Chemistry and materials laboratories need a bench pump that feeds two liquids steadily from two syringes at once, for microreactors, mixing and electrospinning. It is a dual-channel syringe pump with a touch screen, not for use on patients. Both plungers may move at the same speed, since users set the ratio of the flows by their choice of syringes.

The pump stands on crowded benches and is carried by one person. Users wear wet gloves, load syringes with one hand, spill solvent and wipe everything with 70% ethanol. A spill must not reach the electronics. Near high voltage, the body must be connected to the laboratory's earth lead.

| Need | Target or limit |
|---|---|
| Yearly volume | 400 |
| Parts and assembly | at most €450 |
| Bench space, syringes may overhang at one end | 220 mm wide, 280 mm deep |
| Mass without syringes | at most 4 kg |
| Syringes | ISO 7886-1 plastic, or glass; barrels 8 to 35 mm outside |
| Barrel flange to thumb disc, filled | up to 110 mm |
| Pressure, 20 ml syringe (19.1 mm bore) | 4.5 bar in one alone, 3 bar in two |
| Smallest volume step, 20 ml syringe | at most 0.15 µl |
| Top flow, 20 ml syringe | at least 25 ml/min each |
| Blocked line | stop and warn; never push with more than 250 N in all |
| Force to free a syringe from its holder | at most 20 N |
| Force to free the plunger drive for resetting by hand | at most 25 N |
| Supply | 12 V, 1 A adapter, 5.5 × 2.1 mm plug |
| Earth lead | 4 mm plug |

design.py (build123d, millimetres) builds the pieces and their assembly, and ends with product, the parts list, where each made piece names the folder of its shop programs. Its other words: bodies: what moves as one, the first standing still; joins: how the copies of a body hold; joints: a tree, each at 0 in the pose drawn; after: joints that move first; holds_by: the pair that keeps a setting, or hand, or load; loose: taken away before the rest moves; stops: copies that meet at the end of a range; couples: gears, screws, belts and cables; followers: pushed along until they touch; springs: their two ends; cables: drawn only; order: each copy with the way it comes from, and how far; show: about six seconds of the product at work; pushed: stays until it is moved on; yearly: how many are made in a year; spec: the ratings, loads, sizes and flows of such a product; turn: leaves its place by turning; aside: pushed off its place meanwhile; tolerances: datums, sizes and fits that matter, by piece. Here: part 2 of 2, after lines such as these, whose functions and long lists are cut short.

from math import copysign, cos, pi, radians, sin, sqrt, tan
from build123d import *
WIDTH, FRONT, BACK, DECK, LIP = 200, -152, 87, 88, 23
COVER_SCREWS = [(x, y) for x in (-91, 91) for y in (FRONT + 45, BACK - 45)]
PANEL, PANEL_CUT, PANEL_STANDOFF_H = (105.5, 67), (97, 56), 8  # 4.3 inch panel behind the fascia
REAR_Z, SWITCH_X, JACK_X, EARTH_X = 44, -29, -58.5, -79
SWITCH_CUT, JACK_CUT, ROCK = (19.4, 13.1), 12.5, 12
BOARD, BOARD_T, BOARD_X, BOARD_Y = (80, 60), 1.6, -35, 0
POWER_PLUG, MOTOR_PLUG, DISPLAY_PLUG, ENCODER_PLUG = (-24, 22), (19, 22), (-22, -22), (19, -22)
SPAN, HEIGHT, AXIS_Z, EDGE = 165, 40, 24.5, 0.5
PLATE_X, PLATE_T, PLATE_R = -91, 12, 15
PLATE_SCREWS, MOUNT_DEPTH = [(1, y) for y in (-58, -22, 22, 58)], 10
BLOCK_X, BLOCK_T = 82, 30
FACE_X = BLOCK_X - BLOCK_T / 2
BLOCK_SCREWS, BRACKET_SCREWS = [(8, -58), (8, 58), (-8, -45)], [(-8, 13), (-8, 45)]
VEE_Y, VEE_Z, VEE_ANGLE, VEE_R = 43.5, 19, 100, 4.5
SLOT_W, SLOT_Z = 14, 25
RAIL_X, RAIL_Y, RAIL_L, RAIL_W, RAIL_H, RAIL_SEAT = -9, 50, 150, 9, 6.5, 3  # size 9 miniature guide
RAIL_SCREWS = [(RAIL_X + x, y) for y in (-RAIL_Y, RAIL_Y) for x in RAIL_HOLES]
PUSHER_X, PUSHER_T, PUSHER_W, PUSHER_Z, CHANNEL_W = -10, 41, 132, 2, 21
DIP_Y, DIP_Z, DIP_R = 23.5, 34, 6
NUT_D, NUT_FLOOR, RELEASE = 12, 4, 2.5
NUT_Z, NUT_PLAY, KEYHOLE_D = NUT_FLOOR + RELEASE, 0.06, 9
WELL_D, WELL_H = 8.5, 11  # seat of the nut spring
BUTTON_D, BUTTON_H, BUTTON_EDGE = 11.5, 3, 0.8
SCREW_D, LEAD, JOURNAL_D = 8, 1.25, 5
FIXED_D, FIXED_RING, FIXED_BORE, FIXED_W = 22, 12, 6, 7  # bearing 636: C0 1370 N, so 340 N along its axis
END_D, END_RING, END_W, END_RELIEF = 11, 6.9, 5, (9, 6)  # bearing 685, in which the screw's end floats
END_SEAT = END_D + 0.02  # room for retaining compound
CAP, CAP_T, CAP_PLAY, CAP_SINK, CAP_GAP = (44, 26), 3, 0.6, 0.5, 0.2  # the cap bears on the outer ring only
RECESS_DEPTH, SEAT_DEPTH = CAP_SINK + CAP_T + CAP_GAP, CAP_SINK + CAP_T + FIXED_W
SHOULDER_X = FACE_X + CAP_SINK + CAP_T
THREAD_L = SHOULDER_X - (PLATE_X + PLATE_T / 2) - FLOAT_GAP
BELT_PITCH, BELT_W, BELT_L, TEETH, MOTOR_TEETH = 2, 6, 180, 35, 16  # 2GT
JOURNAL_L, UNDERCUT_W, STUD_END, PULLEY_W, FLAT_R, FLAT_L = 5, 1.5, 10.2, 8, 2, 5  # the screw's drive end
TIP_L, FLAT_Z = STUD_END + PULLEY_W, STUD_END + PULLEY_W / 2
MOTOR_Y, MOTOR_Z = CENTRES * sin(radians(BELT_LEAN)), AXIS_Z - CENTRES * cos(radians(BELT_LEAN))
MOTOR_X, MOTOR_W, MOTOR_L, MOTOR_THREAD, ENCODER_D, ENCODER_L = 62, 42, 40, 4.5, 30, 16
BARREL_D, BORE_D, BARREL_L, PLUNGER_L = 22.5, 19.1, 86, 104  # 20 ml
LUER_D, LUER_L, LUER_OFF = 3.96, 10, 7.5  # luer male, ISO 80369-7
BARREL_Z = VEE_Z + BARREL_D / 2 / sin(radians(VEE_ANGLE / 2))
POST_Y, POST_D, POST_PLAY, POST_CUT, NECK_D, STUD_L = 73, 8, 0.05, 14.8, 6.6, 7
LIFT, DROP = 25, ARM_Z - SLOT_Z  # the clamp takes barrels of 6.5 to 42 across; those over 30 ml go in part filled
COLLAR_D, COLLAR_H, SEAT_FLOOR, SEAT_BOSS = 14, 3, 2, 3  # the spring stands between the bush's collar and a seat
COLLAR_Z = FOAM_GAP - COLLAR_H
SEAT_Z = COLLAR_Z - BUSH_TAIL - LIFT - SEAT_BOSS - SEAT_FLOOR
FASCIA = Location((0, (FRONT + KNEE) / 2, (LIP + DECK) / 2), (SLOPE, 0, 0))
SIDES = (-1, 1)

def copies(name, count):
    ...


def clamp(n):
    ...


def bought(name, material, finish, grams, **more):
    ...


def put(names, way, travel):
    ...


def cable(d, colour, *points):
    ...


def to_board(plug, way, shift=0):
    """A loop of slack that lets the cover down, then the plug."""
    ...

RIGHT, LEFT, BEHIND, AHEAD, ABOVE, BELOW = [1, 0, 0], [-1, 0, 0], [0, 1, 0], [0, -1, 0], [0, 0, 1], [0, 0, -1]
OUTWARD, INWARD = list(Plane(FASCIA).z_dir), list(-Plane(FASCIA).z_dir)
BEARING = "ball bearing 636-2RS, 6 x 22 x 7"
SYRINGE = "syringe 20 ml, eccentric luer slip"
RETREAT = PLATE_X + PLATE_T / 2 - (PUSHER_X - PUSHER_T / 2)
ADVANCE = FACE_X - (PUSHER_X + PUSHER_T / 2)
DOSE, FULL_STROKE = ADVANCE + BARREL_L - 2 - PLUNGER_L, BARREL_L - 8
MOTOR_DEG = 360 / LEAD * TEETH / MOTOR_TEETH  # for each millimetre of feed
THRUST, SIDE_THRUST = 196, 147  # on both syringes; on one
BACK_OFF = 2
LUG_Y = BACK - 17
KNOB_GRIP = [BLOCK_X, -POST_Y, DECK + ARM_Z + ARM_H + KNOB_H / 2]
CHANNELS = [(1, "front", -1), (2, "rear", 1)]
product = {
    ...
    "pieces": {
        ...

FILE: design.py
        "Earth washer": bought("serrated lock washer DIN 6798 A 6.4", "spring steel", "zinc steel", 0.3),
        "Foot": bought("self-adhesive domed rubber foot 16 x 6", "rubber", "black rubber", 1),
        "Syringe barrel": bought(SYRINGE, "PP medical", "clear", 8, prop=True),
        "Syringe plunger": bought(SYRINGE, "HDPE", "white plastic", 5),  # the user's ware, like its barrel, and no part of the pump
        "Fixed bearing outer": bought(BEARING, "bearing steel 100Cr6", "steel", 10),
        "Fixed bearing inner": bought(BEARING, "bearing steel 100Cr6", "steel", 4),
        **{name: {"bought": size} for size, names in {
            "BEARING 685": ["End bearing outer", "End bearing inner"],
            "ISO4762 M3x8 thread lock": ["Rail screw", "Pusher screw"],
            "ISO7380 M3x6": ["Cover screw", "Panel screw", "Board screw"],
            "ISO7380 M3x6 thread lock": ["Motor screw"],
            "ISO7380 M4x10 thread lock": ["Plate screw", "Block screw", "Bracket screw"],
            "CLINCH M3": ["Rail nut", "Cover nut"],
            "STANDOFF M3x8": ["Panel standoff"], "STANDOFF M3x6": ["Board standoff"],
            "ISO10642 M3x8 thread lock": ["Cap screw"], "ISO2338 3x10": ["Key pin"],
            "ISO4026 M3x4 thread lock": ["Set screw"], "ISO4035 M6x0.75 thread lock": ["End nut"],
            "ISO7089 M4": ["Bracket washer"], "ISO4032 M6": ["Earth nut"], "DIN6799 6": ["E-clip"]}.items() for name in names},
    },
    "bodies": {
        "frame": ["Housing-1"],
        "rotor": ["Motor shaft-1", "Motor pulley-1", "Set screw-2"],
        "screw": ["Lead screw-1", "Fixed bearing inner-1", "End bearing inner-1", "Screw pulley-1", "Set screw-1", "End nut-1"],
        "pusher": ["Pusher-1", *copies("Carriage", 2), *copies("Pusher screw", 8), "Key pin-1", "Nut spring-1"],
        "half nut": ["Half nut-1", "Release button-1"],
        "rocker": ["Rocker-1"],
        **{f"{side} clamp": clamp(n) for n, side, s in CHANNELS},
        **{f"{side} {part}": [f"Syringe {part}-{n}"] for n, side, s in CHANNELS for part in ("barrel", "plunger")},
    },
    "joins": [
        ["Left side-1", "Housing-1", "weld"], ["Right side-1", "Housing-1", "weld"],  # TIG, dressed flush
        *[[name, "Housing-1", "press"] for name in copies("Rail nut", len(RAIL_SCREWS)) + copies("Panel standoff", 4)],  # all clinched
        *[[name, "Left side-1" if x < 0 else "Right side-1", "press"] for name, (x, y) in zip(copies("Cover nut", 4), COVER_SCREWS)],
        *[[name, "Bottom cover-1", "press"] for name in copies("Board standoff", 4)],
        *[[name, "Bottom cover-1", "glue"] for name in copies("Foot", 4)],
        ["Overlay-1", "Housing-1", "glue"], ["Rear label-1", "Housing-1", "glue"], ["Power switch-1", "Housing-1", "snap"],
        ["Screen gasket-1", "Housing-1", "glue"], ["Deck gasket-1", "Syringe block-1", "glue"],  # self-adhesive
        ["Key pin-1", "Pusher-1", "press"], *[[name, "Syringe block-1", "press"] for name in copies("Clamp bush", 2)],
        ["Release button-1", "Half nut-1", "glue"], ["End bearing outer-1", "End plate-1", "glue"],  # retaining compound
        *[[f"Clamp knob-{n}", f"Clamp post-{n}", "glue"] for n, side, s in CHANNELS],  # screwed on with thread lock
    ],
    "joints": [
        {"name": "motor", "type": "hinge", "on": "frame", "moves": "rotor", "at": [MOTOR_X, MOTOR_Y, DECK + MOTOR_Z], "axis": LEFT,
         "range": [RETREAT * MOTOR_DEG, ADVANCE * MOTOR_DEG]},  # endless while the half nut is released
        {"name": "screw", "type": "hinge", "on": "frame", "moves": "screw", "at": [SHOULDER_X, 0, DECK + AXIS_Z], "axis": LEFT},
        {"name": "feed", "type": "slide", "on": "frame", "moves": "pusher", "at": [PUSHER_X, 0, DECK + RAIL_H], "axis": RIGHT,
         "range": [RETREAT, ADVANCE]},
        {"name": "release", "type": "slide", "on": "pusher", "moves": "half nut", "at": [PUSHER_X, 0, DECK + AXIS_Z], "axis": BELOW,
         "range": [0, RELEASE]},
        {"name": "power", "type": "hinge", "on": "frame", "moves": "rocker", "at": [SWITCH_X, BACK, REAR_Z], "axis": ABOVE,
         "range": [0, 2 * ROCK], "holds_by": ["Power switch-1", "Rocker-1"]},
        *[joint for n, side, s in CHANNELS for joint in (
            {"name": f"{side} clamp", "type": "turn-slide", "on": "frame", "moves": f"{side} clamp", "axis": ABOVE,
             "at": [BLOCK_X, s * POST_Y, DECK + SLOT_Z / 2], "range": {"slide": [-DROP, LIFT], "turn": [-180, 180]},
             "after": {f"{side} clamp.slide": LIFT}},  # lifted, it turns without end
            {"name": f"{side} syringe", "type": "slide", "on": "frame", "moves": f"{side} barrel", "axis": ABOVE, "loose": True,
             "at": [BLOCK_X, s * VEE_Y, DECK + BARREL_Z], "range": [0, 70], "after": {f"{side} clamp.turn": s * 180}},
            {"name": f"{side} plunger", "type": "slide", "on": f"{side} barrel", "moves": f"{side} plunger", "axis": RIGHT,
             "at": [BLOCK_X, s * VEE_Y, DECK + BARREL_Z], "range": [DOSE - FULL_STROKE, DOSE]})],  # it also pulls right out
    ],
    "stops": [
        {"joint": "feed", "at": RETREAT, "between": ["Pusher-1", "End plate-1"]},
        {"joint": "feed", "at": ADVANCE, "between": ["Pusher-1", "Syringe block-1"]},
        {"joint": "release", "at": 0, "between": ["Half nut-1", "Lead screw-1"]},
        {"joint": "release", "at": RELEASE, "between": ["Half nut-1", "Pusher-1"]},
        *[{"joint": f"{side} clamp.slide", "at": -DROP, "between": [f"Clamp arm-{n}", "Syringe block-1"]} for n, side, s in CHANNELS],
        *[{"joint": f"{side} clamp.slide", "at": LIFT, "between": [f"Spring seat-{n}", f"Clamp bush-{n}"]} for n, side, s in CHANNELS],
    ],
    "couples": [
        {"follows": "screw", "drive": "motor", "ratio": MOTOR_TEETH / TEETH, "between": ["Screw pulley-1", "Motor pulley-1"],
         "belt": "Timing belt-1"},
        # Greased. The release button opens this couple, and the pusher then slides with the screw at rest
        {"follows": "feed", "drive": "screw", "ratio": LEAD / 360, "between": ["Half nut-1", "Lead screw-1"]},
    ],
    "followers": [{"joint": f"{side} plunger", "between": [f"Syringe plunger-{n}", "Pusher-1"], "pushed": True} for n, side, s in CHANNELS],
    "springs": [
        {"copy": "Nut spring-1", "from": ["pusher", [PUSHER_X, 0, DECK + NUT_FLOOR]], "to": ["half nut", [PUSHER_X, 0, DECK + NUT_Z + WELL_H]]},
        *[{"copy": f"Clamp spring-{n}", "from": ["frame", [BLOCK_X, s * POST_Y, DECK + COLLAR_Z]],
           "to": [f"{side} clamp", [BLOCK_X, s * POST_Y, DECK + SEAT_Z + SEAT_FLOOR]]} for n, side, s in CHANNELS],
    ],
    "cables": [
        cable(1.6, "red", ([JACK_X + 3, LUG_Y, REAR_Z], AHEAD), ([SWITCH_X - 3.5, LUG_Y, REAR_Z], BEHIND)),  # 12 V to the switch
        cable(1.6, "red", ([SWITCH_X + 3.5, LUG_Y, REAR_Z], AHEAD), *to_board(POWER_PLUG, AHEAD, 1.25)),  # switched 12 V
        cable(1.6, "black", ([JACK_X - 3, LUG_Y, REAR_Z], AHEAD), *to_board(POWER_PLUG, AHEAD, -1.25)),  # return
        cable(1.6, "green", ([JACK_X - 3, LUG_Y, REAR_Z], AHEAD), ([EARTH_X, BACK - 10, REAR_Z], BEHIND)),  # return to the earth post
        cable(3.5, "black", ([MOTOR_X - MOTOR_L, MOTOR_Y, DECK + MOTOR_Z + 18], LEFT), *to_board(MOTOR_PLUG, LEFT)),  # four cores, two windings
        cable(3, "grey", ([MOTOR_X - MOTOR_L - ENCODER_L / 2, MOTOR_Y - ENCODER_D / 2, DECK + MOTOR_Z], AHEAD),
              *to_board(ENCODER_PLUG, AHEAD)),  # four cores: 5 V, return, channels A and B
        cable(3.5, "grey", (list((FASCIA * Pos(-45, 0, -PANEL_STANDOFF_H - BOARD_T - 6)).position), INWARD),
              *to_board(DISPLAY_PLUG, BEHIND)),  # four cores: 5 V, return, send, receive
    ],
    "order": [
        {"put": ["Housing-1"]}, put(copies("Rail nut", len(RAIL_SCREWS)), BELOW, 90), put(copies("Panel standoff", 4), OUTWARD, 15),
        {"group": "left", "steps": [{"put": ["Left side-1"]}, put(copies("Cover nut", 4)[:2], ABOVE, 90)]}, put("@left", LEFT, 30),
        {"group": "right", "steps": [{"put": ["Right side-1"]}, put(copies("Cover nut", 4)[2:], ABOVE, 90)]}, put("@right", RIGHT, 30),
        put(copies("Rail", 2), ABOVE, 20), put(copies("Rail screw", len(RAIL_SCREWS)), ABOVE, 20), put(copies("Carriage", 2), LEFT, 110),
        {"group": "feed", "steps": [  # all on the bench
            {"put": ["Pusher-1"]}, put("Key pin-1", LEFT, 20), put("Nut spring-1", ABOVE, 40),
            {"group": "release", "steps": [{"put": ["Half nut-1"]}, put("Release button-1", ABOVE, 10)]}, put("@release", ABOVE, 40),
            {"group": "block", "steps": [
                {"put": ["Syringe block-1"]}, put(copies("Clamp bush", 2), BELOW, 30), put("Deck gasket-1", BELOW, 30),
                {"group": "spindle", "steps": [  # the end nut takes 1.5 N m, with the screw in a collet
                    {"put": ["Lead screw-1"]}, put(["Fixed bearing outer-1", "Fixed bearing inner-1"], RIGHT, 25), put("End nut-1", RIGHT, 15)]},
                put("Screw pulley-1", BELOW, 65), put("@spindle", LEFT, 30), put("Set screw-1", BELOW, 30),
                put("Bearing cap-1", LEFT, 170), put(copies("Cap screw", 2), LEFT, 15),
                put(copies("Clamp post", 2), ABOVE, 100), put(copies("Clamp arm", 2), ABOVE, 30), put(copies("Clamp knob", 2), ABOVE, 15),
                put(copies("Clamp spring", 2), BELOW, 60), put(copies("Spring seat", 2), BELOW, 15), put(copies("E-clip", 2), LEFT, 15)]},
            {**put("@block", RIGHT, 110), "aside": dict.fromkeys(["Half nut-1", "Release button-1"], [0, 0, -RELEASE])},
            {"group": "plate", "steps": [{"put": ["End plate-1"]}, put(["End bearing outer-1", "End bearing inner-1"], RIGHT, 15)]},
            put("@plate", LEFT, 20)]},
        # Wet neutral-cure silicone rings the end plate's screw holes in the deck
        # The pusher is the gauge: run along, it sets the rails parallel; in mesh at each end, it centres block and plate as they are tightened
        put("@feed", ABOVE, 70), put(copies("Pusher screw", 8), ABOVE, 40),
        put(copies("Block screw", len(BLOCK_SCREWS)), BELOW, 95), put(copies("Plate screw", len(PLATE_SCREWS)), BELOW, 95),
        {"put": ["Timing belt-1"], "path": [[(PULLEY_W + BELT_W) / 2 + 0.1, 0, 0], [0, 0, -40], [-25, 0, 0], [0, 0, -DECK]]},
        {"group": "drive", "steps": [
            {"put": ["Motor-1", "Motor shaft-1"]}, put("Motor bracket-1", RIGHT, 30),
            put(copies("Motor screw", 4), RIGHT, 30), put("Motor pulley-1", RIGHT, 20), put("Set screw-2", BELOW, 25)]},
        # The pulley enters the slack belt at the slots' end; a spring gauge then pulls the bracket back with 15 N
        {"put": ["@drive"], "path": [[-8, 0, 0], [0, 0, -90]]},
        put(copies("Bracket washer", 2), BELOW, 95), put(copies("Bracket screw", 2), BELOW, 95),
        put("Screen gasket-1", INWARD, 12), put("Display-1", INWARD, 12), put(copies("Panel screw", 4), INWARD, 10), put("Overlay-1", OUTWARD, 10),
        put(["Power switch-1", "Rocker-1"], BEHIND, 25), put(["Power jack-1", "Earth post-1"], BEHIND, 25),
        *[{"put": [name], "path": [[0, -20, 0], [10, 0, 0], [0, 0, -DECK]]} for name in ("Jack nut-1", "Earth washer-1", "Earth nut-1")],
        put("Rear label-1", BEHIND, 20),
        {"group": "base", "steps": [
            {"put": ["Bottom cover-1"]}, put(copies("Board standoff", 4), BELOW, 10), put("Control board-1", ABOVE, 10),
            put(copies("Board screw", 4), ABOVE, 10), put(copies("Foot", 4), BELOW, 10)]},
        put("@base", BELOW, 30), put(copies("Cover screw", 4), BELOW, 15),
        *[{"put": [f"Syringe barrel-{n}", f"Syringe plunger-{n}"], "path": [[0, 0, 21], [0, -s * 22, 0], [0, 0, 70]],
           "aside": dict.fromkeys(clamp(n), [0, 0, LIFT])} for n, side, s in CHANNELS],
    ],
    "show": [
        {"move": {"power": 2 * ROCK}, "seconds": 0.2}, {"light": True, "seconds": 0.3},
        {"move": {"front clamp.slide": LIFT, "rear clamp.slide": LIFT}, "seconds": 0.8},
        {"move": {"front clamp.slide": 0, "rear clamp.slide": 0}, "seconds": 0.7},
        {"move": {"motor": (DOSE - 0.2) * MOTOR_DEG}, "seconds": 3.2, "steady": True},
        {"move": {"motor": (DOSE - BACK_OFF) * MOTOR_DEG}, "seconds": 0.3},
        {"move": {"release": RELEASE}, "seconds": 0.3}, {"move": {"release": 0}, "seconds": 0.3},
    ],
    "tolerances": {
        "Lead screw": {"general": "ISO 2768-mK", "features": [
            {"at": [0, d / 2, z], "size": "h6", "ra": 0.8}
            for d, z in [(JOURNAL_D, TIP_L - 1), (FIXED_BORE, JOURNAL_L / 2), (JOURNAL_D, -THREAD_L - END_W / 2)]]},
        "End plate": {"general": "ISO 2768-mK", "features": [{"at": [(PLATE_T - END_W) / 2, END_SEAT / 2, AXIS_Z], "size": "JS7"}]},
        "Syringe block": {"general": "ISO 2768-mK", "features": [
            {"at": [SEAT_DEPTH - (BLOCK_T + FIXED_W) / 2, FIXED_D / 2, AXIS_Z], "size": "H7"},
            *[{"at": [depth - BLOCK_T / 2, d / 2 - 1, AXIS_Z], "place": 0.03} for depth, d in [(RECESS_DEPTH, CAP[0]), (SEAT_DEPTH, FIXED_D)]]]},
    },
    "spec": {
        "size": [None, 250, None], "grams": 3400, "volts": 12, "watts": 12, "celsius": [-30, 85], "range_c": [-10, 50],
        "mates": [["Syringe barrel-1", "luer male"], ["Earth post-1", "4 mm socket"]],
        "wetted": copies("Syringe barrel", 2) + copies("Syringe plunger", 2), "meets": ["water", "ethanol"],
        # 150 N mm at top speed and 0.8 A. The controller sets current and allowed lag for the syringes chosen: at most 220 N on two, 165 N on one
        "work": [{"drive": "motor", "by": "motor", "out": "feed", "travel": ADVANCE - RETREAT, "newtons": THRUST, "rated": 150}],
        # The pressure in one syringe alone; two together get 3.4 bar
        "flows": [{"of": "water", "bar": 5.1, "in": [FACE_X + BARREL_L - 10, s * VEE_Y, DECK + BARREL_Z], "bore": 1.5,
                   "out": [FACE_X + BARREL_L + LUER_L - 1, s * VEE_Y, DECK + BARREL_Z - LUER_OFF]} for s in SIDES],
        "loads": [{"joint": "feed", "newtons": THRUST},
                  {"on": "Pusher-1", "newtons": SIDE_THRUST, "way": LEFT, "at": [PUSHER_X + PUSHER_T / 2, -VEE_Y, DECK + BARREL_Z]}],
        "acts": [
            {"act": "power plug in", "mate": "DC plug 5.5 x 2.1", "at": [JACK_X, BACK + 2, REAR_Z], "hold": "Housing-1",
             "by": ["Power jack-1"], "curve": [[0, 0], [3, 8], [9, 6]], "source": "usual value"},
            {"act": "switch on", "joint": "power", "from": 0, "to": 2 * ROCK, "grip": "Rocker-1", "at": [SWITCH_X - 5, BACK + 4.5, REAR_Z],
             "hold": "Housing-1", "by": ["Power switch-1"], "curve": [[0, 1], [ROCK - 2, 4], [ROCK + 2, 0.5], [2 * ROCK, 1]], "source": "usual value"},
            {"act": "press release button", "joint": "release", "from": 0, "to": RELEASE, "grip": "Release button-1",
             "at": [PUSHER_X, 0, DECK + DIP_Z + BUTTON_H], "hold": "Housing-1", "by": ["Nut spring-1"],
             "curve": [[0, 13.4], [RELEASE, 19]], "source": "worked"},  # the drive has backed off
            {"act": "slide pusher back, button held", "joint": "feed", "from": 0, "to": RETREAT, "grip": "Pusher-1",
             "at": [PUSHER_X, -DIP_Y, DECK + DIP_Z - 4], "hold": "Housing-1", "by": ["grease", ["Carriage-1", "Rail-1"], ["Carriage-2", "Rail-2"]],
             "curve": [[0, 2.5], [-1, 2], [RETREAT, 2]], "source": "usual value"},
            {"act": "lift spring clamp", "joint": "front clamp.slide", "from": 0, "to": LIFT, "grip": "Clamp knob-1", "at": KNOB_GRIP,
             "hold": "Housing-1", "by": ["Clamp spring-1"], "curve": [[0, 13.3], [LIFT, 18.2]], "source": "worked"},
            {"act": "swing clamp aside", "joint": "front clamp.turn", "from": 0, "to": -180, "grip": "Clamp knob-1", "at": KNOB_GRIP,
             "hold": "Housing-1", "by": ["Clamp spring-1", ["Clamp spring-1", "Spring seat-1"]], "curve": [[0, 42], [-180, 42]], "source": "worked"},
            {"act": "lay in syringe", "joint": "front syringe", "from": 40, "to": 0, "grip": "Syringe barrel-1",
             "at": [FACE_X + BARREL_L / 2, -VEE_Y, DECK + BARREL_Z], "hold": "Housing-1", "by": ["weight"],
             "curve": [[40, -0.13], [0, -0.13]], "source": "worked"},
            {"act": "luer slip", "mate": "luer female", "at": [FACE_X + BARREL_L + LUER_L, -VEE_Y, DECK + BARREL_Z - LUER_OFF],
             "hold": "Syringe barrel-1", "by": ["Syringe barrel-1"], "curve": [[0, 0], [5, 2], [5.6, 25]], "source": "usual value"},
            {"act": "key press", "mate": "finger", "grip": "Display-1", "at": list(FASCIA.position), "hold": "Housing-1",
             "by": ["Display-1"], "curve": [[0, 0], [0.1, 1]], "source": "usual value"},
        ],
    },
}
